**Hand-over note: survey drone**

The customer supplies complete mapping kits to a large maker of surveying instruments. That contract is reopened every year and returns are counted, so field crews must be able to swap what breaks. They want an electric quadcopter that carries a steadied camera and has two parachutes for work over towns. Volume is 8,000 a year.

What they need:

- No more than 10 kg at take-off, with camera and parachutes.
- Packed by hand, it goes into a case 1,000 × 600 × 600 mm inside. Parachutes may travel separately.
- At least 20 minutes in the air, drawing no more than 1,000 W in hover. Their chargers are set for 52.8 V full. Batteries are changed by hand.
- The camera is theirs: full-frame, 790 g with its 35 mm lens, with a 1/4-20 UNC tripod socket. It must look all round, from straight down to 20° above the horizon, and stay level while the aircraft rolls 30°.
- Camera and steadying gear may hang 14 N on the aircraft. Other payloads, up to 0.93 kg, must fit the same place without tools.
- Centimetre satellite positioning, with each exposure time-stamped, and obstacle sensing on every side.
- The approved parachute gas generator has an M16 × 1.5 mount. Each canopy pulls 1,100 N when it opens at 20 m/s. The rotors must be stopped first.
- Protection to IP45, for work in rain.
- A 3 g landing that comes down on one side first.

On our side: we make small outdoor machines and can justify dedicated tooling at this number. We have no composite lay-up, and final assembly is bench work by hand, so nothing should need skilled setting.

The designer's answer:

**What the numbers ask for**

I budget 8.45 kg: 6.3 kg of aircraft with batteries, 1.4 kg of camera and gimbal, 0.75 kg of parachutes. That weighs 83 N, or 20.7 N a rotor. For gusts and climbing I want about 40 N from each, a ratio of 1.9.

Two cases load the structure. A 3 g landing on one side puts 3 × 83 = 249 N on one skid. A canopy puts 1,100 N on its anchorage.

**Rotor size against the power limit**

I choose 533 mm propellers with 254 mm pitch. I estimate that 40 N takes 1.15 N m at 4,300 rpm. Hover then takes 1.15 × 20.7/40 = 0.60 N m at about 3,100 rpm, or 193 W at the shaft. Four rotors take 770 W; with motor and controller losses and the electronics, about 960 W.

A 381 mm propeller would make short arms, but hover power rises as diameter falls: 193 × 533/381 × 4 = 1,080 W before losses, which is over the limit. At 610 mm the discs would overlap on this layout, whose closest rotors stand 586 mm apart.

The motor is a direct-drive outrunner of 130 rpm per volt, rated 0.9 N m and 1.6 N m at peak. Hover is inside the rating and full thrust inside the peak. It hangs under the arm, which leaves the tip's upper side free for antennas: radio masts in front, satellite antennas behind. Lift pushes the bell against the lower of two 696 bearings.

**Getting it into the case**

With rigid arms the motors alone span 787 × 652 mm and the aircraft stands 425 mm high. Standing on its skids it is too deep for the case's 600 mm, so the arms fold.

Each arm swings 112° on a 3 mm pin, front arms backward and rear arms forward. On upright pins they would collide. The rear pins lean 28°, which lifts the rear arms' tips about 110 mm above the plane of the front arms.

The pin does not carry flight loads. Two flat faces abut, and a threaded sleeve slides over the joint and takes the bending, 40 N × 0.289 m = 11.6 N m. The sleeve is glass-filled nylon, so the clamping force that it keeps under creep has to be tested. The pin sits to one side, so the wires pass beside it.

We cannot lay up composites, so arms, struts and skids are bought carbon tubes. The 28 × 1 mm arm tube has a section modulus of 553 mm³ and sees 40 × 275/553 = 20 MPa. A glass inner ply and paint keep carbon from aluminium at the bonded arm and leg joints.

**Where the parachutes pull**

Two cans side by side on top would be 157 mm wide on a 131 mm deck, and in line they would cover the upward sensors. They go on the flanks, plugged into the same sockets as the legs, so one strong path serves both.

If the canopy pulled at the can's rim, 95 mm outside the socket, the hollow 16 mm spigot would see about 300 MPa, beyond 6061-T6. An aramid bridle therefore loops round the spigot's neck, 3.6 mm outside the socket.

At the fuselage's side the pull gives 1,100 × 0.049 = 54 N m, more than the landing's 249 × 0.1375 = 34 N m. Two ribs under the frame take the tension. Two hexagon bars above them take the compression, about 1 kN each against 4 kN for buckling.

Each generator pulls a stop line before firing. The line shuts the gates on the motor commands and the controllers brake the rotors.

**Legs**

The struts are 22 × 1 mm and lean 25°. At the plug the landing gives 249 × 101/331 = 76 MPa. Each leg is held by a keyed plug and a threaded collar, so a crew can change it by hand.

**Batteries**

Two 12-cell packs hold 2 × 274 = 548 Wh and charge to 52.8 V. One large pack would be simpler, but two fit either side of a central spine and join through ideal diodes. They slide in from the rear on rails, and one quarter-turn bar locks both.

**Steadying the camera**

Two axes would save a 98 g motor, but the picture would then turn with every yaw correction. I use three direct-drive hollow-shaft motors, rated 0.25 N m and 0.5 N m at peak.

- Pan: with the aircraft pitched 30°, the roll motor alone asks 0.098 × 9.81 × 0.091 × sin 30° = 0.044 N m. I estimate that the two arms add 0.06 N m, which keeps the total near 0.1 N m.
- Roll: the camera sits off-centre to balance the tilt motor. A slot trims it by 5 mm each way, and an error of that size costs 0.79 × 9.81 × 0.005 = 0.04 N m.
- Tilt: the camera's weight lies close to the axis. A pin and two lugs stop it being turned right round, which would wind up its lead.

The gimbal hangs on four silicone dampers, each with a pin through it that catches the load if the rubber lets go. A bayonet with a 45° turn and a sprung pin gives the change without tools, and spring contacts make the connection. Looking straight down, the lens stands 26 mm above the ground.

**Keeping rain from the electronics**

The top cover closes on the shell, and the belly on the frame, over 3 mm foam squeezed to 2 mm. The processor needs air, so its finned sink and a sealed fan sit in a duct walled off from the boards, and water drains out under the nose. The motors' vents carry woven mesh, through which they drain.

**Making 8,000 a year**

- Frame, hinges, motor bases and bells, sockets and gimbal links are die-cast A380. Machining is kept to pads, seats, threads and holes. Castings need draft and even walls.
- The fuselage's covers are PC-ABS, 1.6 mm thick. Threaded sleeves, collars and blades are glass-filled nylon. Most come from straight-pull moulds.
- Rear bracket, damper plate, hub plates and cradle are stamped 5052 sheet.
- Foam parts are die-cut. Shafts and spigots are turned.

Motor stators, magnet rings and mesh, gimbal motors, bearings, cameras, rangers, cell packs, slip ring and generators are bought.

**Wires**

Each arm carries two power leads, three signal wires and an antenna coax inside the tube, with slack for the fold. A four-way slip ring passes the pan axis. Satellite time stamps the pulse from the camera's hot shoe.

**Assembly and service**

Motor and speed controller go on the tip mount in the open, then the tip goes on the tube. Finished arms are clamped into the frame. Leg sockets, boards and harnesses follow, then belly, shell, nose and top. Mount, legs, gimbal, propellers, pods and batteries go on last. To change an arm, packs, top, nose and shell come off, its leads are unplugged and its stub cap is undone.

**Check against the brief**

- Field swaps: met for legs, batteries, pods and gimbal by hand, and for propellers with a hex key. Missed for arms, which need the shell off, and for motors, whose leads are soldered. Each arm needs a hinge pin that pulls out by hand and a plug in its leads at the hinge, to come off with its motor; room for the plug has to be worked out.
- 10 kg: not shown yet. The budget was 8.45 kg, but A380 is heavy and a piece-by-piece estimate gives 9.1 kg. The 0.9 kg left must also cover longer arms and larger propellers, so the changed aircraft has to be weighed.
- Case: met with the present arms and propellers, about 850 × 480 × 500 mm with the blades swung in. The pods must come off first, and folded arms have no detent, so the case must hold them.
- 1,000 W: missed at the piece-by-piece weight. About 960 W at 8.45 kg; at 9.1 kg it would be near 1,070 W and miss. Propellers of 610 mm would take 1,070 × 533/610 = 935 W, on arms lengthened to part the discs. That leaves 65 W, and both changes add weight: weight and folded size must be worked out again, and hover power measured.
- 20 minutes: to be tested. 548 Wh × 0.8/1,070 W gives about 25 minutes.
- 52.8 V and hand-changed batteries: met.
- Camera angles: met, with 120° of tilt down, 50° up and 320° of pan each way. The camera clears the pan arm at the 30° of roll asked for; the last degrees up to 45° are tight and to be tested. Looking sideways in a 30° roll, 20° above the horizon takes all of the 20 + 30 = 50° of upward tilt; there the camera's eyecup clears the roll arm by 5 mm. Legs show in the picture to the sides and rear, propellers when it looks above the horizon or level toward a rotor, and a parachute pod when it looks sideways at that 50°; the buyer must say whether that will do.
- 14 N: to be tested. The budgeted 1.4 kg gives 13.7 N, with almost no margin. The gimbal's weight has to be added up piece by piece; if it passes 14 N, the pan housing or the cradle must become lighter, as the links have no strength to spare.
- 0.93 kg without tools: the bayonet gives the change; mount strength to be tested.
- Positioning and time stamps: fitted; accuracy to be tested.
- Sensing on every side: fitted; coverage to be tested.
- Parachutes: generator thread met; opening load and rotor stop to be tested.
- IP45: to be tested. Duct and motors are open by intent, and through plain vents a 1 mm wire could enter. So the duct's vents and drain are slots about 0.9 mm wide, and mesh with 0.8 mm openings covers the motors' vents; the gap between bell and base is 0.8 mm too. The belly's 1.5 mm drains reach only the gutter outside its gasket. What slots and mesh cost in cooling and draining has to be tested.
- 3 g landing: to be tested. The gimbal links are the weak spot, at an estimated 130 MPa against a yield of about 160 MPa for A380, and the roll arm sags about 0.6 mm. At 9.1 kg a skid takes 3 × 9.1 × 9.81 = 268 N, which puts 82 MPa in its strut.
- Assembly without skilled setting: dowels fix the angles of arms and motor mounts, and flats those of the sensing cameras. The survey camera must still be balanced in its slot; a mark that shows its place has to be worked out.

**Still open**

The model that follows does not have these changes yet.

- Holding up release: propellers and arm length, arm joint, the mark for the camera's place.
- Holding it up as well: the buyer's answer on the view, and every weighing and test named above.

design.py (build123d, millimetres) builds the pieces and their assembly, and ends with product, the parts list, where each made piece names the folder of its shop programs. Its other words: bodies: what moves as one, the first standing still; joins: how the copies of a body hold; joints: a tree, each at 0 in the pose drawn; stops: copies that meet at the end of a range; followers: pushed along until they touch; order: each copy with the way it comes from, and how far; show: about six seconds of the product at work; limbs: a latch, tab or flap that bends as part of its piece; yearly: how many are made in a year; spec: the ratings, loads, sizes and flows of such a product; drives: what moves each axis; tools: tool points with their payload; balances: it walks, flies, swims or balances; harnesses: wires and cables with their ends, holds and runs, cut to length. Part 1 of 4:

FILE: design.py
"""Folding survey quadcopter with a camera gimbal and two parachute pods. The nose points to -y."""

import math
from collections import defaultdict

from build123d import *


# Layout
ARM_Z = 275  # the plane of the arms above the floor; the fuselage's heights count from it
ARMS = {  # the left arms: rotor, heading from +x, hinge to rotor, lean of the hinge pin
    "front": dict(rotor=(360, -317), heading=-31.5, reach=289, lean=0),
    "rear": dict(rotor=(318, 268), heading=33, reach=245, lean=28),  # it rises over the front arm as it folds
}
WALL, CAST_WALL, STOCK = 1.6, 2, 0.5  # mouldings, die castings, machining stock
CLEAR = {2: 2.4, 2.2: 2.6, 2.5: 2.9, 2.9: 3.3, 3: 3.4, 4: 4.3}  # clearance holes
PILOT = {2.2: 1.75, 2.9: 2.3}  # holes for thread-forming screws

# Fuselage
SHELL_DRAFT = 0.6
NOSE_Y, NOSE_HALF, NOSE_BACK, NOSE_BACK_HALF = -140, 32, -128, 44
TOWER_HALF, TOWER_CORNER, TOWER_REAR, TOWER_TOP = 67, -107, -48, 132
WAIST, TAIL_Y, SHOULDER_HALF, SHOULDER_END = 56, 118, 23, -38
HULL_TOP, HULL_BOTTOM, HULL_EDGE, KEEL_Z = 16, -18.6, 6, -29
DECK_Z, DECK_HALF, DECK_REAR, CROWN_Z = 107, 65.6, 80, 144
NOSE_SCREWS = [(x, 49) for x in (-38, 38)]
NOSE_BOSS, NOSE_SEAT, COVE_R = 3, 5, 5
BROW = [(46.5, 82), (62, 94), (62, 130), (46.5, 130)]  # the raised facet round each front camera
DECK_SCREWS = [(x, -61) for x in (-30, 30)]
TOP_SCREWS = [(x, y) for x in (-50, 50) for y in (-60, 52)]
BROW_SCREWS, BROW_SEAT = [(x, -118.5) for x in (-43.5, 43.5)], 135.5  # they hold the top's nose down on its gasket
SEAM_LAP, DRAINS = 1.5, [(x, y) for x in (-20, 20) for y in (-135.5, 113.5)]  # the shell laps the belly's tongue, and the gutter behind it drains
TOP_SEAT, FOAM_T, FOAM_GAP, CONTACT_FOAM_T = 137, 3, 2, 5  # gaskets of closed-cell foam, squeezed by a third
SPINE_FRONT, SPINE_END, SPINE_SCREW = -46, 127, (0, 112)
FRAME_INSET, FRAME_BOTTOM, FRAME_FLOOR, FRAME_TOP, FRAME_RIM = 3, -15, -13, -0.4, 10
LEG_BEAMS, BEAM_TOP, BEAM_BOTTOM, BEAM_T = (-19, 19), -11.2, -26.4, 3  # ribs from leg to leg
TIE_L, TIE_HEX, TIE_TAP = 95, 5.5, 10  # a bar above each rib closes the section between the legs, and carries the batteries
SADDLES, SADDLE_BOLT, CAP_TOP = (-46, -60), 15, 4  # along and across the arm
DOWEL_AT, KNUCKLE_DOWEL, TUBE_DOWEL_X, DOWEL_L = sum(SADDLES) / 2, 27, -25.5, 6  # pins clock the stub, the bonded tube and the motor mount
SHELL_SCREWS, SHELL_POST, SHELL_SEAT = [(DOWEL_AT, v) for v in (-12.5, 12.5)], 12, 13.8
BELLY_SCREWS = [(x, y) for x in (-32, 32) for y in (-98, 60)]
PAYLOAD_HOLE, GROMMET_D = (51, -78), 8

# Boards and cooling: middle, size and screw holes
BOARD_T = 1.6
POWER_AT, POWER_SPAN, POWER_HOLES = (0, 0, -8), (-44, 44, -36, 42), [(x, y) for x in (-39, 39) for y in (-9, 9)]
FLIGHT_AT, FLIGHT_SIZE, FLIGHT_HOLES = (0, 86, -3), (58, 50), [(x, y) for x in (-15.25, 15.25) for y in (-15.25, 15.25)]
CORE_AT, CORE_SIZE, CORE_HOLES = (0, -84, 62), (104, 70), [(x, y) for x in (-32, 32) for y in (-14, 29)]
HUB_AT, HUB_SIZE, HUB_HOLES = (0, 0, 115), (76, 76), [(x, y) for x in (-33, 33) for y in (-33, 33)]
GIMBAL_BOARD_D, GIMBAL_BOARD_HOLES = 43, [(-18, 0), (18, 0)]
ESC_Z, ESC_HOLES, ESC_END, ESC_HALF, ESC_INLET, WIRE_PITCH = -4, [(-3, 0), (22, 0)], -102, 11, -92, 5.4
ESC_PLAN = [(ESC_END, -ESC_HALF, 2), (10, -ESC_HALF, 2), (27, -6, 1), (27, 6, 1), (10, ESC_HALF, 2), (ESC_END, ESC_HALF, 2)]
BRIDGE_X, GAP_PAD_Z = 6.5, -6.4  # the transistors give their heat through a pad to a rib of the mount
SINK_BACK, SINK_BASE, SINK_DEPTH, SINK_Z, SINK_H, SINK_HALF = -87, 2, 16, 36, 60, 35
SINK_SEAT, DUCT_HALF, DUCT_BACK = SINK_Z - WALL - 0.15, SINK_HALF + 2, SINK_BACK + WALL
DUCT_LEADS, FAN_LEAD = [(x, 112) for x in (-14, 14)], (SINK_BACK - SINK_DEPTH - 7, CORE_AT[2] + 10)
SINK_POSTS = [(x, -95) for x in (-16, 16)]
SLOT_W, SLOT_PITCH = 1, 2.4  # the duct's vents and drain; drafted, they are about 0.9 wide and keep a 1 mm wire out
FAN, FAN_T, FAN_PITCH, FAN_BORE, BAFFLE_Y, BAFFLE_T = 40, 10, 32, 37.4, SINK_BACK - SINK_DEPTH, 1
SOFT_MOUNT_H, PROCESSOR_H = 6, CORE_AT[1] - SINK_BACK

# Sensors: the point at which each seats, and the way that it looks
EYE_D, LAMP_D, PILOT_CAMERA_D, RANGER = 8, 10, 22, (24, 12)
MODULE_DEPTH, PILOT_CAMERA_DEPTH, BARREL_FLAT = 7, 20, 1  # a flat keeps each camera upright
FRONT_EYES = [((x, -134, 113), (0, -1, 0)) for x in (-52, 52)]
CHEEK_EYES = [((s * 69.5, -97, 111), (s, 0, 0)) for s in (-1, 1)]
DECK_EYES = [((s * 68, 64, 120), (s, 0, 0)) for s in (-1, 1)] + [((x, 83, 120), (0, 1, 0)) for x in (-42, 42)]
DECK_RANGERS = [((s * 66.2, -14, 120), (s, 0, 0)) for s in (-1, 1)] + [((0, 80.6, 120), (0, 1, 0))]
PILOT_CAMERA_AT, NOSE_RANGER_AT, NOSE_PAD = (-11, 113), (18, 113), 13.5
TOP_EYES, TOP_RANGER, TOP_BEACON, TOP_LAMP = [(-38, 22), (38, 22)], (0, 22), (0, -8), (0, 48)
TOP_BUTTON, TOP_PORT, PORT, TETHER_L, TETHER_D = (26, 52), (-26, 52), (14, 8), 17, 3
KEEL_EYES, KEEL_RANGER, KEEL_BEACON, KEEL_LAMP = [(-29, 90), (29, 90)], (0, 90), (12, 38), (-12, 38)  # they look down behind the gimbal's sweep

# Batteries and their lock
PACK_AT, PACK, CELLS_FRONT, CELLS_T, CELL_PAD_T = (33, 41, 61.3), (52, 172, 85.6), -71, 44.4, 2.5  # the cells may swell into a foam pad on each side
PACK_WALL, RIB_H, RIB_HALF, CONTACT_Z, CONTACT = 2, 2.5, 2, 37, (22, 8)
CONTACT_Y, CONTACT_PITCH, CONTACT_SEAT, BLADE_PITCH = -58, 38, 30, 3.6
LOCK_HUB, LOCK_HEAD, LOCK_TURN, LOCK_LIFT, DOG_R, DOG_H, DOG_ANGLE = 4.2, 6, 90, 0.5, 5.2, 1.8, 45

# Arm hinge: z runs outward along the arm from the abutment, x toward the pin
TUBE_D, TUBE_WALL, TUBE_END = 28, 1, -9
FOLD, PIN_X, PIN_D, PIN_SEAT, PIN_L = 112, 10.5, 3, 2.98, 20
LUG_R, LUG_DEPTH, TONGUE_HALF, LUG_PLAY = 4.5, 7.2, 4, 0.2
SPIGOT_D, HINGE_R, KNUCKLE_L, STUB_CORE, KNUCKLE_CORE = 22, 15.95, 14, 34, 10
SLEEVE_THREAD, FINE_PITCH, THREAD_Z, SLEEVE_MOUTH, SLEEVE_TRAVEL = 35, 1.5, (-24, -11), -22, 36
STUB = [(10.5, -66), (SPIGOT_D / 2, -65.5), (SPIGOT_D / 2, -37), (15.2, -37), (16.2, -36), (16.2, THREAD_Z[0]), (SLEEVE_THREAD / 2, -22.7),
        (SLEEVE_THREAD / 2, -12.5), (HINGE_R, THREAD_Z[1]), (HINGE_R, 5)]
KNUCKLE = [(12.4, -50), (12.9, -49), (12.9, -KNUCKLE_L), (15.6, -KNUCKLE_L), (HINGE_R, -13.6), (HINGE_R, 5)]

# Arm tip: x runs outward along the arm, z up the rotor's axis from the tube's middle
MOUNT_R, MOUNT_BOTTOM, MOUNT_FLOOR, MOUNT_NOSE, CLAMP_END, CLAMP_GAP = 16.5, -28, -25.5, 33, -43, 0.4
CLAMP_SCREWS, CLAMP_SEAT = [(x, y) for x in (-34, -17) for y in (-18, 18)], 4
MAST_SCREW, MAST_SEAT = (1, 4), 16
MAST = [(CLAMP_GAP, -8, MOUNT_NOSE, MOUNT_R, 9), (17, -7.8, 32.6, 16.1, 8.7), (32, 6, 31.6, 12, 8), (88, 11, 28, 8.4, 6)]  # z, inner and outer x and half widths
TOWER = [*MAST[:2], (24, 6, 32.4, 13, 8.5)]
RTK_X, RTK_SCREWS, RTK_LEAD, RTK_RIM, RTK_TOP = 23, [(13, 0), (27.5, 0)], (20, 0), 29, 67
CHEEK = [(-7, 1), (12, -24), (29, -24), (29.5, 1)]  # the mast's flank runs on down the mount to a slanted seam
CHIN = [(-12, -38, 9), (-16.5, -35, 8), (-20, -30, 7.8), (-27, -26.8, 7.6)]  # z, x and half width of the blend under the clamp
LENS_W, LENS_Z = 11, (-19, 12)
LEAD_X = 15  # the phase leads' way through the mount's floor

# Motor, in the tip's frame
MOTOR_D, SHAFT_D, BEARING_D, BEARING_W, STATOR_D, STATOR_BORE = 67, 6, 15, 5, 60, 19
MOTOR_SCREWS = [(12.5 * math.cos(a), 12.5 * math.sin(a)) for a in (math.radians(45 + 90 * k) for k in range(4))]
BEARINGS_Z, STACK_Z, BELL_Z, HUB_END = (-36, -52), (-47.5, -38.5), -56.5, -64
TEETH, MAGNETS, STATOR_SEAT = 24, 28, STATOR_BORE - 0.06
BEARING_SEAT, SLIDING_SEAT, PRELOAD_GAP = BEARING_D - 0.016, BEARING_D + 0.01, 0.6  # the lower bearing takes the lift; the upper one floats on a wave spring
SHAFT = [(4.2, HUB_END - 1.5), (4.5, HUB_END - 1.2), (4.5, HUB_END), (3.015, HUB_END), (3.015, -52.6), (2.995, -52.2), (2.995, -31.9), (2.7, -31.6)]
SHAFT_TAP = 8  # the shaft ends 0.6 short, so that its screw clamps the inner rings
SHAFT_WASHER_T = 1
MESH_T = 0.4  # woven mesh on the vents of base and bell, drawn as plain sheet

# Propeller, 21 x 10 inches
PROP_D, PROP_PITCH, PIVOT_R, PIVOT_D, PIVOT_L, HUB_T, HUB_PILOT, ROOT_T = 533, 254, 20, 6, 10, 2, 11, 7.8
HUB_PLAN = [(-29, -8, 7), (0, -12, 20), (29, -8, 7), (29, 8, 7), (0, 12, 20), (-29, 8, 7)]
BLADE = [  # radius, chord, thickness, share of the pitch angle, height of the middle
    (21, 16.4, 5.7, 0, 0), (34, 30, 5.6, 0.1, 0), (48, 40, 5.2, 0.55, -2), (66, 47, 4.5, 0.92, -5), (90, 48, 3.8, 1, -3.5), (125, 42, 3.2, 1, -1),
    (165, 35, 2.7, 1, 1), (205, 28, 2.2, 1, 2), (240, 21, 1.8, 1, 2.5), (256, 16, 1.5, 1, 2.5), (PROP_D / 2, 9, 1.2, 1, 2.5)]
BLADE_FOLD, PROP_HEADING = 112, -35  # a blade swings until its root meets the hub

# Legs: z runs up the strut from the socket's head, x along the pod
SKID_X, SKID_Z, SKID_D, SKID_L, STRUT_D, LEG_LEAN, LEG_L = 191, 13, 18, 330, 22, 25, 277
SOCKET_MOUTH, SOCKET_THREAD_END, LEG_BORE_END, COLLAR_THREAD, COLLAR_MOUTH, PLUG_FLANGE, TEE_FLOOR = -34, -22.5, 20, 27, -24, 3, 11
PLUG_PIN_Z, TEE_PIN_Z, TEE_D = -48, 27, 26  # cross pins through the strut's bonded ends
PAD_X, PAD_T, PAD_HALF, PAD_Z = 53.5, 6, 24, (-16, 11)
PAD_POCKET, PAD_POCKET_FLOOR = [(-8, 5.5, 3), (8, 5.5, 3), (8, 18, 3), (-8, 18, 3)], -13  # cores the flange where it joins the lug
PAD_SCREWS, TIE_SCREWS = ([(y, z) for y in LEG_BEAMS] for z in (-10, FRAME_RIM - TIE_HEX / 2))
POD_Z, POD_SEAT, POD_STEM, POD_PIN, POD_BASE, POD_FLOOR, POD_RIM, POD_R = 11, 33, 16, 24, 40, 42.6, 128, 37
POD_BEAD, POD_RAMP = POD_RIM - 4.5, POD_RIM - 5.2  # crest and foot of the 30 degree flank by which the lid lets go
POD_BORE_END, POD_TIP, POD_NECK, POD_THREAD_END, POD_HOLLOW = 11, 14, (34.5, 38.7), 50, 11  # the spigot, whose neck takes the bridle
POD_SPIGOT = [(POD_STEM / 2 - 0.8, POD_TIP), (POD_STEM / 2 - 0.2, POD_TIP + 1), (POD_STEM / 2, POD_SEAT), (11, POD_SEAT), (11, POD_NECK[0]), (POD_STEM / 2, POD_NECK[0]), (POD_STEM / 2, POD_NECK[1]),
              (11, POD_NECK[1]), (11, POD_BASE), (POD_STEM / 2, POD_BASE), (POD_STEM / 2, POD_THREAD_END - 1), (POD_STEM / 2 - 1, POD_THREAD_END)]
GENERATOR_H, GENERATOR_TAP, RISER_D, BRIDLE_D, BRIDLE_NOTCH, BRIDLE_INLET = 16, 8.5, 10, 4, POD_RIM - 14, POD_RIM - 10.5
POD_CONTACT_D, POD_CONTACT_T, POD_LEAD, POD_LEAD_D = 8, 3, (0, -1.5), 6  # the motor-stop line's way from the pod into the frame
PIN_RISE, PIN_GRIP, PIN_SPOT_D = 15, 19.6, 10  # for a ball lock pin 5 x 20, which pulls out over the arm's shoulder

# Damped mount
PAN_Y, DAMPER_Y, DAMPER_LEAN, DAMPER_H, DAMPER_HOLE = -92, 75, 40, 14, 9
SHEET_T, BEND_R, WING_W = 2, 2, 18
DAMPER_BORE, LIP_R, LIP_T, RETAINER_Z = 5.6, 7, 1.8, 21
PLATE_TOP, PLATE_BEND, PLATE_WING = -54, 33, 32
BRACKET_EYES, BRACKET_SEAT, BRACKET_EYE_L, ROD_D = [(x, 4) for x in (-16, 16)], -136.5, 11, 6.5
BRACKET_KNEE = (22, -144, -1)
REAR_BRACKET_SCREWS = [(x, PAN_Y + DAMPER_Y) for x in (-9, 9)]
THROAT_D = 46.1
RING_H, RING_SCREWS, PIN_BLOCK_D = 10, [(0, 31.5), (-10.5, -30), (10.5, -30)], 14

# Gimbal: from the point where its three axes cross
GIMBAL_Z, PAN, TILT = 82, 6, 35
SERVO_D, SERVO_STATOR, SERVO_L, SERVO_BORE = 40, 14, 22, 9
SERVO_SCREWS = [(x, y) for x in (-10, 10) for y in (-10, 10)]
SERVO_PORTS, SERVO_PORT, ACCESS_D = [(0, 14), (0, -14)], (5.2, 3), 10  # JST SH sockets in each stator, and the holes by which they are reached
PAN_FACE, ROLL_FACE, TILT_FACE = 92, 80, 60  # the rotors' flanges
HOUSING_TOP, GIMBAL_BOARD_Z = 136.8, 127
CAMERA_LEFT, OPTIC_Z, SHOE, SHOE_Z = 52, -6, 20, 55.5
PIN_BLOCK_TIP = GIMBAL_Z + GIMBAL_BOARD_Z + BOARD_T - ARM_Z - PLATE_TOP
CUP_R, CUP_DEPTH, CUP_SEAT, LINK_W, LINK_HALF, COVER_T = 23, 11, 6, 12, 8, 1
LINK_FLOOR = 5  # of each link's open channel, which the camera twists
PAN_BEVEL = 6  # round the pan arm's upper cup, past which the camera's corner swings
TILT_UP, TILT_DOWN = 50, 120  # 20 above the horizon and straight down, each with 30 of the aircraft's roll
STOP_R, STOP_W, STOP_GAP, STOP_BEYOND = 22.3, 7, 0.8, 20  # a pin in the cradle, and a lug on the roll arm beyond each end of the tilt
CLIP_X, CLIP_EYE = 36, 2.6  # a cable clip in each link's channel
CRADLE_T, CRADLE_W, CRADLE_TOP, CAMERA_BASE = 3, 38, 43, -40
OPTIC_X, CAMERA_Y, TRIM = -5, 6, 5  # here the camera balances the tilt motor and its own lens; a slot lets it be trimmed
CAMERA_BOARD, CAMERA_BOARD_HOLES, CAMERA_BOARD_Z = (-15, 15, 14, 41), [(-10.5, 36.5), (10.5, 18.5)], 2.5  # on the cradle
HOOD_DEPTH, HOOD_WALL, HOOD_SEAT, REMOTE_AT, REMOTE_H = 8.8, 1.2, 5.5, (0, -24), 7.5

ADD, CUT, KEEP = Mode.ADD, Mode.SUBTRACT, Mode.INTERSECT
X, Y, Z = Vector(1, 0, 0), Vector(0, 1, 0), Vector(0, 0, 1)


def sin(degrees):
    return math.sin(math.radians(degrees))


def cos(degrees):
    return math.cos(math.radians(degrees))


def tan(degrees):
    return math.tan(math.radians(degrees))


# Features that the pieces share. Some add to, or cut from, the part that is being built.


def outline(corners, inset=0):
    """A closed wire through corners (x, y) or (x, y, radius), moved inward by inset."""
    points = [Vector(*c[:2]) for c in corners]
    hand = math.copysign(1, sum(a.cross(b).Z for a, b in zip(points, points[1:] + points[:1])))
    turns = []
    for k, corner in enumerate(corners):
        into, out = (points[k] - points[k - 1]).normalized(), (points[(k + 1) % len(points)] - points[k]).normalized()
        mitre = Z.cross(into + out) / (1 + into.dot(out))
        tip, side = points[k] + mitre * inset * hand, math.copysign(1, into.cross(out).Z)
        if len(corner) > 2 and corner[2]:
            radius = max(corner[2] - inset * side * hand, 0.3)
            centre = tip + mitre * radius * side
            turns.append([centre - way * radius * side for way in (Z.cross(into), mitre.normalized(), Z.cross(out))])
        else:
            turns.append([tip])
    edges = []
    for turn, following in zip(turns, turns[1:] + turns[:1]):
        edges += [Edge.make_three_point_arc(*turn)] if len(turn) > 1 else []
        edges.append(Edge.make_line(turn[-1], following[0]))
    return Wire(edges)


def rect(x0, x1, y0, y1, radius=0):
    return [(x0, y0, radius), (x1, y0, radius), (x1, y1, radius), (x0, y1, radius)]


def oblong(length, width, at=(0, 0), radius=None):
    radius = min(length, width) / 2 - 0.1 if radius is None else radius
    return rect(at[0] - length / 2, at[0] + length / 2, at[1] - width / 2, at[1] + width / 2, radius)


def both_sides(half):
    return half + [(-c[0], *c[1:]) for c in reversed(half)]


def spun(corners, angle):
    return [(c[0] * cos(angle) - c[1] * sin(angle), c[0] * sin(angle) + c[1] * cos(angle), *c[2:]) for c in corners]


def drafted(corners, z0, z1, draft=1, inset=0, edge=0, plane=Plane.XY):
    """The outline drawn from z0 to z1, narrowing by the draft, its far edge rounded."""
    ends = [Pos(0, 0, z) * outline(corners, inset + abs(z - z0) * tan(draft)) for z in (z0, z1)]
    solid = Solid.make_loft(ends, ruled=True) if draft else Solid.extrude(Face(ends[0]), Z * (z1 - z0))
    if edge:
        solid = solid.fillet(edge, solid.edges().group_by(Axis.Z)[-1 if z1 > z0 else 0])
    return plane.location * solid


def prism(corners, z0, z1, draft=1, mode=ADD, **more):
    add(drafted(corners, z0, z1, draft, **more), mode=mode)


def prisms(outlines, z0, z1, draft=1, mode=ADD, **more):
    add([drafted(corners, z0, z1, draft, **more) for corners in outlines], mode=mode)


def peg(at, d, z0, z1, draft=0, plane=Plane.XY):
    """A round from z0 to z1, d across at z0, narrowing by the draft."""
    seat, height = Plane((*at, z0), x_dir=X, z_dir=Z * (z1 - z0)), abs(z1 - z0)
    solid = Solid.make_cone(d / 2, d / 2 - height * tan(draft), height, seat) if draft else Solid.make_cylinder(d / 2, height, seat)
    return plane.location * solid


def bosses(points, d, z0, z1, draft=1, plane=Plane.XY):
    add([peg(at, d, z0, z1, draft, plane) for at in points])


def holes(points, d, z0, z1, draft=0, plane=Plane.XY):
    add([peg(at, d, z0, z1, draft, plane) for at in points], mode=CUT)


def turned(profile, mode=ADD, plane=Plane.XY):
    """A closed profile of corners (radius, z), revolved about the plane's normal."""
    revolve(plane.location * Plane.XZ.location * Face(outline(profile)), Axis(plane.origin, plane.z_dir), mode=mode)


def dogs(profile, start, angle, mode=ADD, plane=Plane.XY):
    """Two opposite sectors of a turned profile."""
    for turn in (start, start + 180):
        revolve(plane.location * Rot(0, 0, turn) * Plane.XZ.location * Face(outline(profile)), Axis(plane.origin, plane.z_dir), angle, mode=mode)


def to_axis(contour):
    return [(0, contour[0][1]), *contour, (0, contour[-1][1])]


def facing(at, way):
    """The plane of a seat at a point, with its x level."""
    way = Vector(way)
    return Plane(at, x_dir=X if abs(way.Z) > 0.9 else Z.cross(way), z_dir=way)


def rod(a, b, d):
    a, b = Vector(a), Vector(b)
    add(Solid.make_cylinder(d / 2, (b - a).length, Plane(a, z_dir=b - a)))


def arm_plane(end, side):
    """At an arm's abutment, in the fuselage's frame: x outward along the arm, z up. The side is 1 on the left."""
    arm = ARMS[end]
    way = Vector(side * cos(arm["heading"]), sin(arm["heading"]))
    return Plane(Vector(side * arm["rotor"][0], arm["rotor"][1]) - way * arm["reach"], x_dir=way, z_dir=Z)


def along_arm(plane):
    return Plane(plane.origin, x_dir=plane.y_dir, z_dir=plane.x_dir)


ARM_PLANES = [arm_plane(end, side) for end in ARMS for side in (1, -1)]
FRONT, SIDE = Plane.XZ, Plane.YZ  # FRONT looks along -y, SIDE along +x
NOSE = FRONT.offset(-NOSE_BACK)
LOCK_SEAT = Plane((0, SPINE_END, PACK_AT[2]), x_dir=-X, z_dir=Y)
TOWER_INSIDE = Plane((0, NOSE_BACK + WALL, 0), x_dir=X, z_dir=(0, -cos(SHELL_DRAFT), sin(SHELL_DRAFT)))  # of its front wall
TOWER_BACK = Plane((0, TOWER_REAR, 0), x_dir=-X, z_dir=(0, cos(SHELL_DRAFT), sin(SHELL_DRAFT)))
LEG = Plane((SKID_X - LEG_L * sin(LEG_LEAN), 0, SKID_Z + LEG_L * cos(LEG_LEAN) - ARM_Z), x_dir=(cos(LEG_LEAN), 0, sin(LEG_LEAN)), z_dir=(-sin(LEG_LEAN), 0, cos(LEG_LEAN)))
POD = Plane((0, 0, POD_Z), x_dir=Z, z_dir=X)
POD_EYE = Plane((POD_PIN, 0, POD_Z), x_dir=X, z_dir=(0, cos(PIN_RISE), sin(PIN_RISE))).offset(PIN_GRIP / 2)
PAD = Plane(LEG.location.inverse() * SIDE.location)  # the fuselage's side, seen from the leg
DAMPER_AXIS, DAMPER_SLOPE = Vector(sin(DAMPER_LEAN), 0, cos(DAMPER_LEAN)), Vector(cos(DAMPER_LEAN), 0, -sin(DAMPER_LEAN))
DAMPER_FOOT = Vector(PLATE_BEND, 0, PLATE_TOP) + DAMPER_SLOPE * PLATE_WING
DAMPER_HEAD = DAMPER_FOOT + DAMPER_AXIS * (DAMPER_H + SHEET_T)
BRACKET_WING = (KEEL_Z - DAMPER_HEAD.Z) / sin(DAMPER_LEAN)
BRACKET_BEND = DAMPER_HEAD.X - BRACKET_WING * cos(DAMPER_LEAN)
BRACKET_RING = DAMPER_HEAD - DAMPER_AXIS * SHEET_T / 2 + Y * (PAN_Y - DAMPER_Y)
BRACKET_FOOT = BRACKET_RING - DAMPER_SLOPE * 10.6
BRACKET_BAR = (Vector(BRACKET_KNEE) + BRACKET_FOOT * 2) / 3
STUB_CLOCKS = [Vector(sin(arm["lean"]), side * cos(arm["lean"])) for arm in ARMS.values() for side in (1, -1)]  # upward, for a stub at each corner
SADDLE_SCREWS = [(s, v) for s in SADDLES for v in (-SADDLE_BOLT, SADDLE_BOLT)]
CAP_SCREWS = [tuple(plane.from_local_coords(at))[:2] for plane in ARM_PLANES for at in SADDLE_SCREWS]
CONTACT_POSTS = [(side * PACK_AT[0] + k * CONTACT_PITCH / 2, CONTACT_Y) for side in (1, -1) for k in (-1, 1)]
FLIGHT_POSTS = [(x, y + FLIGHT_AT[1]) for x, y in FLIGHT_HOLES]
FAN_SCREWS = [(i * FAN_PITCH / 2, CORE_AT[2] + k * FAN_PITCH / 2) for i in (-1, 1) for k in (-1, 1)]
CORE_SCREWS = [(x, CORE_AT[2] + y) for x, y in CORE_HOLES]


# Fuselage


def hull_plan():
    """The lower hull from above, with a shoulder for each arm."""
    def corner(plane, across, radius, x=None, y=None):
        point, way = plane.from_local_coords((SHOULDER_END, across * SHOULDER_HALF, 0)), plane.x_dir
        point += way * ((x - point.X) / way.X if x else (y - point.Y) / way.Y if y else 0)
        return point.X, point.Y, radius

    front, rear = arm_plane("front", 1), arm_plane("rear", 1)
    return both_sides([corner(front, -1, 20, y=NOSE_Y), corner(front, -1, 7), corner(front, 1, 7), corner(front, 1, 3, x=TOWER_HALF),
                       (TOWER_HALF, -42, 10), (WAIST, -29, 6), corner(rear, -1, 14, x=WAIST), corner(rear, -1, 7), corner(rear, 1, 7), corner(rear, 1, 14, y=TAIL_Y)])


HULL = hull_plan()
TOWER_PLAN = both_sides([(NOSE_BACK_HALF + 2, NOSE_BACK), (TOWER_HALF, TOWER_CORNER, 8), (TOWER_HALF, TOWER_REAR)])
TOP_PLAN = both_sides([(NOSE_HALF, NOSE_Y, 12), (DECK_HALF, TOWER_CORNER + 0.6, 12), (DECK_HALF, DECK_REAR, 12)])
DECK_PLAN = both_sides([(DECK_HALF, TOWER_REAR - 1.2), (DECK_HALF, DECK_REAR, 12)])
KEEL = rect(-43, 43, -116, 106, 12)
NOTCH_Z = (PAD_Z[0] - 0.5, PAD_Z[1] + 0.5)
LEDGE = rect(-56, 56, -70, TOWER_REAR - 2, 0.5)  # in the tower, for the battery bay
BROW_LEDGE = [(41.2, -125.6), (45.4, -125.6), (51, -120), (46.5, -115.5), (41.2, -115.5)]
NOSE_WINDOW = rect(-30, 30, SINK_Z - 0.5, 128, 5)
CONTACT_WINDOWS = [oblong(CONTACT[0] + 2, CONTACT[1] + 2, (s * PACK_AT[0], CONTACT_Z), 1.5) for s in (-1, 1)]


def rails(y0, y1):
    """A pair for each pack's rib: flared at the mouth, and close at the front, where the plug enters."""
    inner = [(0.1, y0), (0.1, y0 + 20), (0.3, y0 + 26), (0.3, y1 - 12), (3.3, y1)]
    return [[(s * PACK_AT[0] + k * (RIB_HALF + play), y) for play, y in inner + [(play + 1.5, y) for play, y in reversed(inner)]] for s in (-1, 1) for k in (-1, 1)]


def hull_notches(z):
    """Openings in a hull half for the four stubs and the two leg sockets."""
    stubs = [peg((0, 0), SPIGOT_D + 1, SHOULDER_END - 6, SHOULDER_END + 1, 0, along_arm(plane)) for plane in ARM_PLANES]
    return stubs + [drafted(oblong(20, 2 * PAD_HALF + 1.8, (s * (PAD_X + 6), 0), 1), -math.copysign(1, z), z) for s in (-1, 1)]


def bracket_notches():
    return [drafted([(x - 4.2, -1), (x + 4.2, -1), (x + 3.8, z + 3.8, 3.6), (x - 3.8, z + 3.8, 3.6)], -NOSE_Y + 1, -NOSE_Y - 3, 0, plane=FRONT) for x, z in BRACKET_EYES]


def deck_notch():
    return drafted(rect(-DECK_HALF + 4, DECK_HALF - 4, TOWER_REAR - 4, TOWER_REAR + 2), TOWER_TOP + 1, DECK_Z)


def eye_seats(seats, depth, d):
    """Raised seats for stereo cameras, not yet bored."""
    for at, way in seats:
        turned([(0, 0), (6.4, 0, 1), (d / 2, -depth), (0, -depth)], plane=facing(at, way))


def barrel(d, z0, z1, draft=0, plane=Plane.XY):
    return peg((0, 0), d, z0, z1, draft, plane) & drafted(rect(-d, d, BARREL_FLAT - d / 2, d), z0, z1, draft, plane=plane)


def eye_bores(seats, depth):
    return [barrel(EYE_D + 0.2, 1, -depth, 0.5, facing(at, way)) for at, way in seats]


def ranger_bores(seats, depth):
    return [drafted(oblong(*RANGER), 1, -depth, 0.5, inset=-0.1, plane=facing(at, way)) for at, way in seats]


def frame_ribs():
    """Two beams under the tie bars carry the moment of legs and parachutes across the tray, and a cross in the keel keeps it from twisting."""
    for end, z in ((47.4, BEAM_TOP + 0.3), (46.2, FRAME_BOTTOM - 1.4)):
        prisms([rect(side * 33, side * end, 0.1 - PAD_HALF, PAD_HALF - 0.1, 1) for side in (-1, 1)], FRAME_BOTTOM, z, 1.5)
    prisms([oblong(70, BEAM_T, (0, y)) for y in LEG_BEAMS], FRAME_BOTTOM, BEAM_TOP, 1.5)
    prisms([oblong(74, BEAM_T, (0, y)) for y in LEG_BEAMS], FRAME_BOTTOM, BEAM_BOTTOM, 1)
    for x, y in BELLY_SCREWS[::2]:
        brace = Vector(-2 * x, LEG_BEAMS[0] - y)
        prism(rect(0, brace.length, -BEAM_T / 2, BEAM_T / 2, 1), FRAME_BOTTOM, BEAM_BOTTOM + 0.4, 1, plane=Plane((x, y, 0), x_dir=brace, z_dir=Z))


def make_frame(cast=False):
    tray = drafted(HULL, FRAME_BOTTOM, 0, 0, inset=FRAME_INSET + 1)
    with BuildPart() as part:
        prism(HULL, FRAME_BOTTOM, FRAME_RIM, 1, inset=FRAME_INSET)
        prism(HULL, FRAME_RIM, FRAME_FLOOR, 1, CUT, inset=FRAME_INSET + 2.3, edge=1)
        for plane in ARM_PLANES:
            prism(rect(SADDLES[1] - 5.5, 0, -SHOULDER_HALF - 3, SHOULDER_HALF + 3), FRAME_RIM, FRAME_TOP - 1, 2, CUT, plane=plane, edge=4)
            add([tray & drafted(rect(SADDLES[1] - 13, SADDLES[1], v * 13, v * 24, 1.5), FRAME_BOTTOM, FRAME_TOP, 1.5, plane=plane) for v in (-1, 1)])  # gussets
            prisms([oblong(7.6, 38.8, (s, 0), 3) for s in SADDLES], FRAME_BOTTOM, FRAME_TOP, 1.5, plane=plane)
            holes([(0, 0)], SPIGOT_D, SADDLES[1] - 5, SHOULDER_END, plane=along_arm(plane))
        for side in (-1, 1):
            prism(rect(side * 46.6, side * (PAD_X + 0.8), -PAD_HALF, PAD_HALF, 1), FRAME_BOTTOM, PAD_Z[1], 1.2)
            prism(oblong(9, 7.4, (BRACKET_EYES[1][0] * side, BRACKET_SEAT + 2.9), 1), FRAME_BOTTOM, 9, 1.2)
        bosses(SINK_POSTS, 13.5, FRAME_BOTTOM, SINK_SEAT, 1.2)
        bosses(CONTACT_POSTS, 7.6, FRAME_BOTTOM, CONTACT_SEAT, 1)
        bosses(POWER_HOLES, 6.4, FRAME_BOTTOM, POWER_AT[2], 2)
        bosses(FLIGHT_POSTS, 7.4, FRAME_BOTTOM, FLIGHT_AT[2] - SOFT_MOUNT_H, 2)
        bosses(BELLY_SCREWS + REAR_BRACKET_SCREWS, 7.4, FRAME_BOTTOM, KEEL_Z + WALL, 2)
        prisms([rect(-36, 36, -85, -66, 5), rect(-32, 32, -50, -25, 5), rect(-32, 32, -15, 15, 5), rect(-32, 32, 23, 52, 5), rect(-9, 9, 62, 106, 5),
                rect(-28, 28, -123, -106, 5), *(oblong(14, 34, (x, 87), 5) for x in (-29, 29))], FRAME_FLOOR + 1, FRAME_BOTTOM - 1, 3, CUT)
        frame_ribs()
        holes([PAYLOAD_HOLE], 15, FRAME_FLOOR + 1, FRAME_BOTTOM - 1, 3)
        holes(SINK_POSTS, 9.4, FRAME_BOTTOM, SINK_SEAT - 3, 1.6)
        if not cast:
            prisms([rect(s * PAD_X, s * (PAD_X + 3), -PAD_HALF - 1, PAD_HALF + 1) for s in (-1, 1)], FRAME_BOTTOM - 1, PAD_Z[1] + 1, 0, CUT)
            prism(oblong(52, 12, (0, 4.8)), -BRACKET_SEAT, 3 - BRACKET_SEAT, 0, CUT, plane=FRONT)
            holes(SINK_POSTS, CLEAR[3], SINK_SEAT, SINK_SEAT - 4)
            holes(CAP_SCREWS + FLIGHT_POSTS + BELLY_SCREWS + REAR_BRACKET_SCREWS, 3, 0, KEEL_Z)
            holes(POWER_HOLES, 2.5, 0, FRAME_BOTTOM - 2)
            holes(CONTACT_POSTS, 2.5, CONTACT_SEAT, CONTACT_SEAT - 8)
            for side in (-1, 1):
                for points, d in ((PAD_SCREWS, 3), (TIE_SCREWS, CLEAR[3]), ([POD_LEAD], POD_LEAD_D)):
                    holes(points, d, side * PAD_X, side * 45.5, plane=SIDE)
            prism(oblong(TIE_L, 2 * PAD_HALF + 2, radius=0), FRAME_RIM - TIE_HEX - 1, PAD_Z[1], 0, CUT)
            holes(BRACKET_EYES, 3, -BRACKET_SEAT, -BRACKET_SEAT - 8, plane=FRONT)
    return part.part


def make_stub_cap(cast=False):
    with BuildPart() as part:
        ends = (SADDLES[1] - 4, SADDLES[0] + 4)
        prism(rect(*ends, -19, 19, 3.5), CLAMP_GAP, CAP_TOP, 2)
        add(peg((0, 0), SPIGOT_D + 4.4, ends[0] - 1, ends[1] + 1, plane=SIDE) & drafted(rect(*ends, -19, 19), CLAMP_GAP, 15, 2))
        bosses(SHELL_SCREWS, 7, CAP_TOP, SHELL_POST, 2)
        holes([(0, 0)], SPIGOT_D, ends[0] - 1, ends[1] + 1, plane=SIDE)
        holes(SADDLE_SCREWS, 6.6, 15, CAP_TOP, 2)
        holes(SADDLE_SCREWS, CLEAR[3] + 0.2, CAP_TOP, 0, 2)
        if not cast:
            holes(SHELL_SCREWS, 3, SHELL_POST, SHELL_POST - 7.2)
            holes([(DOWEL_AT, 0)], PIN_SEAT, 15, 0)
    return part.part


def belly_tongue():
    """It stops short of the stubs, the leg sockets and the bracket's eyes."""
    gaps = [drafted(oblong(12, SPIGOT_D + 1.4, (SHOULDER_END, 0), 0), 0, 2 * SEAM_LAP, -2, plane=plane) for plane in ARM_PLANES]
    return drafted(HULL, 0, SEAM_LAP, 2, inset=WALL / 2) - drafted(HULL, 0, SEAM_LAP, -1, inset=WALL) - gaps - hull_notches(NOTCH_Z[1])[4:] - bracket_notches()


def make_belly_cover():
    with BuildPart() as part:
        prism(HULL, 0, HULL_BOTTOM, 1, edge=HULL_EDGE)
        prism(KEEL, HULL_BOTTOM, KEEL_Z, 20, edge=4)
        prism(HULL, 0, HULL_BOTTOM + WALL, 1, CUT, inset=WALL, edge=HULL_EDGE - WALL)
        prism(KEEL, HULL_BOTTOM + WALL, KEEL_Z + WALL, 20, CUT, inset=1.1, edge=4 - WALL)
        add(belly_tongue())
        add(hull_notches(NOTCH_Z[0]), mode=CUT)
        holes(DRAINS, 1.5, HULL_BOTTOM + 3, HULL_BOTTOM - 1, 2)
        through = (KEEL_Z - 1, KEEL_Z + WALL + 0.5)
        holes(BELLY_SCREWS + REAR_BRACKET_SCREWS, CLEAR[3], *through)
        add(eye_bores([((*at, KEEL_Z), -Z) for at in KEEL_EYES], 2), mode=CUT)
        holes([KEEL_BEACON, KEEL_LAMP], LAMP_D + 0.2, *through)
        prism(oblong(*RANGER, KEEL_RANGER), *through, 0, CUT, inset=-0.1)
        holes([PAYLOAD_HOLE], GROMMET_D, HULL_BOTTOM - 1, HULL_BOTTOM + WALL + 0.5)
    return part.part


def seam_rebate():
    return drafted(HULL, 0, SEAM_LAP + 0.2, 2, inset=WALL / 2 - 0.05)


def shell_room():
    """The hollow of the body shell: under the hull's top, and up the tower."""
    return drafted(HULL, 0, HULL_TOP - WALL, SHELL_DRAFT, inset=WALL, edge=HULL_EDGE - WALL) + drafted(TOWER_PLAN, 0, TOWER_TOP, SHELL_DRAFT, inset=WALL)


def cove(side, start, length, lift):
    """The blend from a shoulder up into the slanted face that starts at a corner of the nose."""
    outward = Vector(side, -1).normalized()
    foot = Plane((side * start[0], start[1], HULL_TOP + lift), x_dir=outward, z_dir=outward.cross(Z))
    return drafted([(-1, 0), (COVE_R, 0), (COVE_R - 0.1, 1.1), (-0.2, 1.2, COVE_R - 0.5), (-0.4, COVE_R + 1.5), (-1, COVE_R + 1.5)], 0, -side * length, 0, plane=foot)


def make_body_shell():
    """Upper hull with its shoulders, and the tower that stands in front of the batteries."""
    with BuildPart() as part:
        prism(both_sides([(NOSE_BACK_HALF, NOSE_BACK - 2.1), *TOWER_PLAN[1:3]]), 0, TOWER_TOP, SHELL_DRAFT)
        split(bisect_by=NOSE, keep=Keep.BOTTOM)
        prism(HULL, 0, HULL_TOP, SHELL_DRAFT, edge=HULL_EDGE)
        prism(both_sides([(NOSE_HALF + COVE_R, NOSE_Y, 8), (NOSE_BACK_HALF + COVE_R, NOSE_BACK)]), 0, HULL_TOP, SHELL_DRAFT, inset=-0.15)  # the nose's face runs on down to the seam
        shoulders = drafted(HULL, HULL_TOP - 1, HULL_TOP + COVE_R + 2, 20, inset=HULL_EDGE - 2) & drafted(rect(-80, 80, NOSE_BACK, TOWER_CORNER), 0, TOWER_TOP, 0)
        add([shoulders & cove(side, (NOSE_BACK_HALF, NOSE_BACK - 2), 29, -0.9) for side in (-1, 1)])
        brows = Pos(0, -WALL, 0) * drafted(TOWER_PLAN, 0, TOWER_TOP, SHELL_DRAFT)
        add([brows & drafted([(side * x, z) for x, z in BROW], -TOWER_CORNER, -NOSE_Y, plane=FRONT) for side in (-1, 1)])
        eye_seats(FRONT_EYES, 24, 21)
        eye_seats(CHEEK_EYES, 5, 16)
        add(shell_room(), mode=CUT)
        add([deck_notch(), seam_rebate()], mode=CUT)
        prisms([rect(s * PACK_AT[0] - 0.7, s * PACK_AT[0] + 0.7, TOWER_REAR, TAIL_Y - 2.8) for s in (-1, 1)], HULL_TOP - WALL + 0.1, FRAME_RIM)  # the packs rest through these on tie bars and frame
        prisms([[(s * x, y) for x, y in BROW_LEDGE] for s in (-1, 1)], TOWER_TOP, TOWER_TOP - 3)
        for z in (TOWER_TOP + FOAM_GAP, TOWER_TOP - 7):
            bosses(BROW_SCREWS, 6, TOWER_TOP, z)
        holes(BROW_SCREWS, PILOT[2.9], TOWER_TOP + FOAM_GAP, TOWER_TOP - 7)
        prism(LEDGE, DECK_Z, DECK_Z - 2, 1)
        bosses(DECK_SCREWS, 6.4, DECK_Z - 1, DECK_Z - 8)
        holes(DECK_SCREWS, PILOT[2.9], DECK_Z, DECK_Z - 9)
        prisms(rails(TOWER_REAR + 6, 108), HULL_TOP - 0.5, HULL_TOP + 2.3, 1)
        holes([SPINE_SCREW], CLEAR[2.9], HULL_TOP + 1, HULL_TOP - 3)
        bosses(NOSE_SCREWS, 5.4, 0, NOSE_BOSS, 1, NOSE)
        holes(NOSE_SCREWS, PILOT[2.2], NOSE_BOSS, -4, plane=NOSE)
        prism(NOSE_WINDOW, 1, -4, 2, CUT, plane=NOSE)
        prisms(CONTACT_WINDOWS, -TOWER_REAR - 1, -TOWER_REAR + 3, 2, CUT, plane=FRONT)
        add(eye_bores(FRONT_EYES, 22) + eye_bores(CHEEK_EYES, 7), mode=CUT)
        add(hull_notches(NOTCH_Z[1]) + bracket_notches(), mode=CUT)
        for plane in ARM_PLANES:
            bosses(SHELL_SCREWS, 8.8, HULL_TOP - 1, SHELL_POST, 2, plane)
            holes(SHELL_SCREWS, 6.2, HULL_TOP + 1, SHELL_SEAT, 2, plane)
            holes(SHELL_SCREWS, CLEAR[3], SHELL_SEAT, SHELL_POST, 0, plane)
    return part.part


def nose_body(inset):
    depth = NOSE_BACK - NOSE_Y - inset
    rows = [(0, NOSE_BACK_HALF - inset * math.sqrt(2), 0), (depth, NOSE_HALF - inset * tan(22.5), 0.2)]
    solid = Solid.make_loft([Pos(0, 0, z) * outline(rect(-half, half, HULL_TOP + 0.2 + inset + less, TOWER_TOP - 0.1 - inset - less)) for z, half, less in rows], ruled=True)
    return solid.fillet(8 - inset, solid.edges().group_by(Axis.Z)[-1].filter_by(Axis.Y))


def make_nose_cover():
    """z looks forward, y up."""
    with BuildPart() as part:
        add(nose_body(0))
        add([NOSE.location.inverse() * cove(side, (NOSE_HALF, NOSE_Y), 24, 0.2) & drafted(rect(-60, 60, 0, TOWER_TOP), 0, 10, 0) for side in (-1, 1)])
        for at in NOSE_SCREWS:
            turned([(0, 1), (6, 1), (5.2, 9.5, 1.5), (0, 9.5)], plane=Plane((*at, 0)))
            bosses([at], 12.2, 0, 1, 5.7)
        add(nose_body(WALL), mode=CUT)
        bosses(NOSE_SCREWS, 9.2, 9, NOSE_BOSS, 2)
        holes(NOSE_SCREWS, 6.4, 0, NOSE_BOSS, 2)
        holes(NOSE_SCREWS, 5.6, 11, NOSE_SEAT, 2)
        holes(NOSE_SCREWS, CLEAR[2.2], 0, 11)
        turned([(0, 11), (17, 11), (15.5, NOSE_PAD + 2, 0.8), (13.6, NOSE_PAD + 2), (13.3, NOSE_PAD), (0, NOSE_PAD)], plane=Plane((*PILOT_CAMERA_AT, 0)))
        add(barrel(PILOT_CAMERA_D + 0.25, NOSE_PAD + 1, 9, 1, Plane((*PILOT_CAMERA_AT, 0))), mode=CUT)
        prism(oblong(*RANGER[::-1], NOSE_RANGER_AT), 11, NOSE_PAD, 15, inset=-3.6)
        prism(oblong(*RANGER[::-1], NOSE_RANGER_AT), NOSE_PAD + 1, 9, 0.6, CUT, inset=-0.12)
        prism(rect(-6, 6, HULL_TOP - 2, HULL_TOP + 3, 1), -1, 10.6, 0.6, CUT)  # the air duct's drain, which leaves through slots in the front wall
        prisms([oblong(SLOT_W, 5, (SLOT_PITCH * k, HULL_TOP + 0.5), 0) for k in range(-2, 3)], 9.6, NOSE_PAD, 0.6, CUT, inset=0.05)
    return part.part


def make_battery_bay():
    """The sensor deck over the batteries and the spine between them."""
    floor, post = DECK_Z + WALL, rect(-6.6, 6.6, SPINE_END - 20, SPINE_END + 1, 2)
    with BuildPart() as part:
        prism(post, DECK_Z, HULL_TOP, SHELL_DRAFT)
        split(bisect_by=FRONT.offset(-SPINE_END), keep=Keep.TOP)
        prism(DECK_PLAN, TOWER_TOP, DECK_Z, 1)
        eye_seats(DECK_EYES, 4, 15)
        add([drafted(oblong(*RANGER), -1.6, 0, 10, inset=-3, plane=facing(at, way)) for at, way in DECK_RANGERS])
        add(deck_room(), mode=CUT)
        prism(rect(-56, 56, -69, TOWER_REAR + 4, 3), floor, DECK_Z, 1)
        prism(rect(-1.9, 1.9, SPINE_FRONT, SPINE_END - 17.5), DECK_Z, HULL_TOP, SHELL_DRAFT)
        add(spine_hollows(), mode=CUT)
        prisms(rails(TOWER_REAR + 6, DECK_REAR - 4), DECK_Z + 0.5, DECK_Z - 2.3, 1)
        bosses(TOP_SCREWS, 7, floor, TOP_SEAT - 2, 0.6)
        bosses(HUB_HOLES, 5.2, floor, HUB_AT[2])
        holes(TOP_SCREWS, PILOT[2.9], TOP_SEAT - 2, TOP_SEAT - 13)
        holes(HUB_HOLES, PILOT[2.2], HUB_AT[2], floor)
        holes(DECK_SCREWS, CLEAR[2.9], floor, DECK_Z)
        holes([SPINE_SCREW], PILOT[2.9], HULL_TOP, HULL_TOP + 8.6)
        dogs(rect(2.6, DOG_R, 0, DOG_H), 90 - DOG_ANGLE / 2, DOG_ANGLE, plane=LOCK_SEAT)
        add(eye_bores(DECK_EYES, 6) + ranger_bores(DECK_RANGERS, 4), mode=CUT)
    return part.part


def spine_hollows():
    """The slope of the spine's tail, the pockets in its post, and the hole for the lock's insert."""
    slope = drafted([(DECK_REAR - 0.4, DECK_Z), (SPINE_END + 2, DECK_Z - 9), (SPINE_END + 2, DECK_Z + 1), (DECK_REAR - 0.4, DECK_Z + 1)], -8, 8, 0, plane=SIDE)
    pockets = [(rect(-3.9, 3.9, HULL_TOP + 10, PACK_AT[2] - 5.6, 1.5), 17), (rect(-4.3, 4.3, PACK_AT[2] + 5.6, DECK_Z - 11, 1.5), 17), (rect(-3.6, 3.6, HULL_TOP + 2, HULL_TOP + 8.2, 1.5), 11.5)]
    return [slope, *(peg((0, PACK_AT[2]), d, -SPINE_END, depth - SPINE_END, draft, FRONT) for d, depth, draft in ((4, 4, 0), (3.8, 17, 0.6))), *(drafted(p, -SPINE_END, depth - SPINE_END, 1, plane=FRONT) for p, depth in pockets)]


def deck_room():
    return drafted(both_sides([(DECK_HALF, TOWER_REAR - 6), DECK_PLAN[1]]), TOWER_TOP, DECK_Z + WALL, 1, inset=WALL)


def crown(inset):
    """The top's chamfered crown, which falls toward the nose."""
    rim = TOWER_TOP + FOAM_GAP
    sides = drafted(TOP_PLAN, rim - 0.4, CROWN_Z + 1, 32, inset=inset / cos(32))
    ridge = [(NOSE_Y - 5, TOWER_TOP - 1), (DECK_REAR + 5, TOWER_TOP - 1), (DECK_REAR + 5, CROWN_Z - inset), (-45, CROWN_Z - inset, 500), (NOSE_Y - 5, rim + 2.2 - inset)]
    return sides & drafted(ridge, -80, 80, 0, plane=SIDE)

def make_top_cover():
    """A rib round the vents presses the gasket on the air duct, and one across them on the baffle."""
    vents = rect(-DUCT_HALF, DUCT_HALF, NOSE_Y - 5, DUCT_BACK - 0.2)
    rib = drafted(vents, CROWN_Z, TOWER_TOP, 0.6) - drafted(vents, CROWN_Z, TOWER_TOP, -0.6, inset=1.5)
    rib += drafted(oblong(2 * DUCT_HALF - 1.5, 1.5, (0, BAFFLE_Y - BAFFLE_T / 2), 0), CROWN_Z, TOWER_TOP, 0.6)
    panel = rect(-NOSE_HALF, NOSE_HALF, NOSE_Y + 5, -72, 3)
    with BuildPart() as part:
        add(crown(0))
        add(crown(WALL) - rib, mode=CUT)
        split(bisect_by=Plane.XY.offset(TOWER_TOP + FOAM_GAP), keep=Keep.TOP)
        bosses(TOP_SCREWS, 9.8, CROWN_Z - WALL + 0.1, TOP_SEAT - 2, 2)
        holes(TOP_SCREWS, 6.8, CROWN_Z + 1, TOP_SEAT, 2)
        add([peg(at, 8.2, TOWER_TOP + FOAM_GAP, CROWN_Z, -2) & crown(WALL / 2) for at in BROW_SCREWS])
        holes(BROW_SCREWS, 5.9, BROW_SEAT, CROWN_Z, -2)
        holes(TOP_SCREWS + BROW_SCREWS, CLEAR[2.9], TOP_SEAT, TOWER_TOP)
        add(drafted(panel, CROWN_Z, TOP_SEAT - 1, 0) - drafted(panel, CROWN_Z, TOP_SEAT - 1, 0, inset=0.8) - crown(0.3), mode=CUT)  # the seam round the vents
        through = (CROWN_Z + 1, TOWER_TOP + 1)
        prisms([oblong(SLOT_W, length, (SLOT_PITCH * k, y)) for k in range(-11, 12) for y, length in ((-129, 6), (-114, 14), (-95, 14))], *through, 0.5, CUT)  # air goes in ahead of the baffle, and out behind it
        add(eye_bores([((*at, CROWN_Z), Z) for at in TOP_EYES], 2), mode=CUT)
        holes([(TOP_PORT[0], TOP_PORT[1] + TETHER_L)], TETHER_D, *through)
        holes([TOP_BEACON, TOP_LAMP, TOP_BUTTON], LAMP_D + 0.2, *through)
        prisms([oblong(*RANGER, TOP_RANGER), oblong(*PORT, TOP_PORT)], *through, 0, CUT, inset=-0.1)
    return part.part


def duct_room():
    return drafted(rect(WALL - DUCT_HALF, DUCT_HALF - WALL, SINK_Z, TOWER_TOP + 5), -SINK_BACK, -NOSE_BACK, -SHELL_DRAFT, plane=FRONT)


def make_air_duct(cast=False):
    """It walls fan and fins off from the boards. Rain from the vents runs forward over its floor and out under the nose"""
    with BuildPart() as part:
        prism(rect(-DUCT_HALF, DUCT_HALF, SINK_Z - WALL, TOWER_TOP - 0.2), -DUCT_BACK, -NOSE_BACK, -SHELL_DRAFT, plane=FRONT)
        add(duct_room(), mode=CUT)
        split(bisect_by=TOWER_INSIDE.offset(-FOAM_GAP), keep=Keep.BOTTOM)
        bosses(CORE_SCREWS, 5.4, -DUCT_BACK, -CORE_AT[1], 2, FRONT)
        through = (1 - SINK_BACK, -1 - CORE_AT[1])
        holes(CORE_SCREWS, CLEAR[2.5], *through, plane=FRONT)
        holes(DUCT_LEADS, GROMMET_D, *through, plane=FRONT)
        prism(oblong(25, 25, (0, CORE_AT[2]), 1), *through, 2, CUT, plane=FRONT)  # for the processor
        if not cast:
            holes(SINK_POSTS, CLEAR[3], SINK_SEAT - 1, SINK_Z + 1)
            holes([FAN_LEAD], GROMMET_D, 2 - DUCT_HALF, -1 - DUCT_HALF, plane=SIDE)
    return part.part


def gasket(corners, windows=(), thickness=FOAM_T):
    with BuildPart() as part:
        prism(corners, 0, thickness, 0)
        for window in windows:
            prism(window, 0, thickness, 0, CUT)
    return part.part


def make_top_gasket():
    wet = [(29, NOSE_Y + 3.5), (DUCT_HALF - 2.5, NOSE_Y + 9), (DUCT_HALF - 2.5, BAFFLE_Y - 2.5)]
    dry = [(DUCT_HALF + 1.5, DUCT_BACK + 1.2), (DUCT_HALF + 1.5, NOSE_BACK - 0.5), (DECK_HALF - 3.5, TOWER_CORNER + 2.1, 8.5), (DECK_HALF - 3.5, DECK_REAR - 3.5, 8.5)]
    return gasket(TOP_PLAN, [both_sides(wet), rect(2.5 - DUCT_HALF, DUCT_HALF - 2.5, BAFFLE_Y + 1.5, DUCT_BACK - 2.8), both_sides(dry)])


def make_air_baffle():
    """It lies between fan and fins and parts the duct's intake from its outlet; rain drains under its lower edge"""
    ports = [(FAN_BORE, (0, CORE_AT[2])), *((CLEAR[3], at) for at in FAN_SCREWS), *((7, at) for at in DUCT_LEADS)]
    return gasket(rect(WALL - DUCT_HALF, DUCT_HALF - WALL, SINK_Z + 0.4, TOWER_TOP), [oblong(d, d, at) for d, at in ports], BAFFLE_T)


def make_duct_gasket():
    return gasket(both_sides([(DUCT_HALF + 3.5, SINK_Z - 6), (DUCT_HALF + 3.5, TOWER_TOP), (DUCT_HALF - 4, TOWER_TOP), (DUCT_HALF - 4, SINK_Z)]))


def make_contact_gasket():
    return gasket(oblong(CONTACT[0] + 16, CONTACT[1] + 16, radius=6), [oblong(CONTACT[0] + 5, CONTACT[1] + 5, radius=2)], CONTACT_FOAM_T)


def make_belly_gasket():
    with BuildPart() as part:
        prism(HULL, 0, FOAM_T, 0, inset=HULL_EDGE)
        prism(HULL, 0, FOAM_T, 0, CUT, inset=HULL_EDGE + 3.5)
    return part.part


def make_cell_pad():
    return gasket(rect(CELLS_FRONT + 5, PACK[1] / 2 - 8, -35, 35, 4), thickness=CELL_PAD_T)


def make_port_cap():
    """A bead grips the USB-C mouth, and a strap with a barbed stud ties the cap to the cover"""
    neck = -0.8 - WALL
    with BuildPart() as part:
        prism(oblong(PORT[0] + 5, PORT[1] + 4), 0, 1.5, 5, edge=0.7)
        prism(rect(-2.8, 2.8, 0, TETHER_L + 2.8, 2.7), 0, 0.9, 5)
        loft([Pos(0, 0, z) * Face(outline(oblong(8.4, 2.6), -bead)) for z, bead in ((0, 0), (-1.5, 0), (-2, 0.2), (-4, 0.2), (-4.8, -0.3))], ruled=True)
        turned(to_axis([(2.4, 0), (2.3, -0.8), (TETHER_D / 2, -0.8), (TETHER_D / 2, neck), (2, neck - 0.2), (0.9, neck - 3)]), plane=Plane((0, TETHER_L, 0)))
    return part.part


def sink_section():
    """Thick fins take the screws of fan, board and posts."""
    fins = sorted([(s * x, w) for s in (-1, 1) for x, w in ((32, 6), (24.2, 1.4), (16, 7), (7.6, 1.4), (2.5, 1.4))])
    root, tip = SINK_BACK - SINK_BASE, SINK_BACK - SINK_DEPTH
    comb = [corner for x, w in fins for corner in ((x - w / 2, root), (x - w / 2, tip), (x + w / 2, tip), (x + w / 2, root))]
    return [(-SINK_HALF, SINK_BACK), *comb[1:-1], (SINK_HALF, SINK_BACK)]


def make_heat_sink():
    with BuildPart() as part:
        prism(sink_section(), SINK_Z, SINK_Z + SINK_H, 0)
        holes(SINK_POSTS, 3, SINK_Z, SINK_Z + 6.5)
        holes(FAN_SCREWS, 3, SINK_DEPTH - SINK_BACK, SINK_DEPTH - SINK_BACK - 9, plane=FRONT)
        holes(CORE_SCREWS, 2.5, -SINK_BACK, -SINK_BACK + 8, plane=FRONT)
    return part.part


def pack_plan():
    return oblong(PACK[1], PACK[2], radius=8)


def plug_notch(side):
    return drafted(oblong(8, CONTACT[1] + 0.3, (-PACK[1] / 2, CONTACT_Z - PACK_AT[2]), 0), -side * 2, side * (CONTACT[0] / 2 + 0.05), 0.55)


def battery_half(tongue):
    """Half a battery case: x along the pack, y up, z outward from the seam. The cells' room is"""
    half, side, rib, crest = PACK[0] / 2, 1 if tongue else -1, PACK[1] / 2 - 10, PACK[2] / 2 + RIB_H
    with BuildPart() as part:
        prism(pack_plan(), 0, side * half, 1, edge=5)
        loft([Pos(0, 0, side * z) * Face(outline(rect(nose - rib, rib, -crest, crest, 2.5), z * tan(1))) for z, nose in ((0, 0), (RIB_HALF, 6))], ruled=True)  # the guide rib, pointed in front
        prisms([oblong(2, 50, (PACK[1] / 2 - 12 - 5 * k, 0)) for k in range(4)], side * (half - 0.5), side * (half + 0.35), 10)  # finger grip
        prism(pack_plan(), 0, side * (half - WALL), 1, CUT, inset=PACK_WALL, edge=5 - WALL)
        if tongue:
            add(drafted(pack_plan(), 0, -1.2, 0, inset=1.05) - drafted(pack_plan(), 0, -1.2, 0, inset=PACK_WALL))
        else:
            prism(pack_plan(), 0, -1.3, 0, CUT, inset=1)
        add(plug_notch(side), mode=CUT)
    return part.part


def make_battery_case():
    return battery_half(tongue=False)


def make_battery_lid():
    return battery_half(tongue=True)
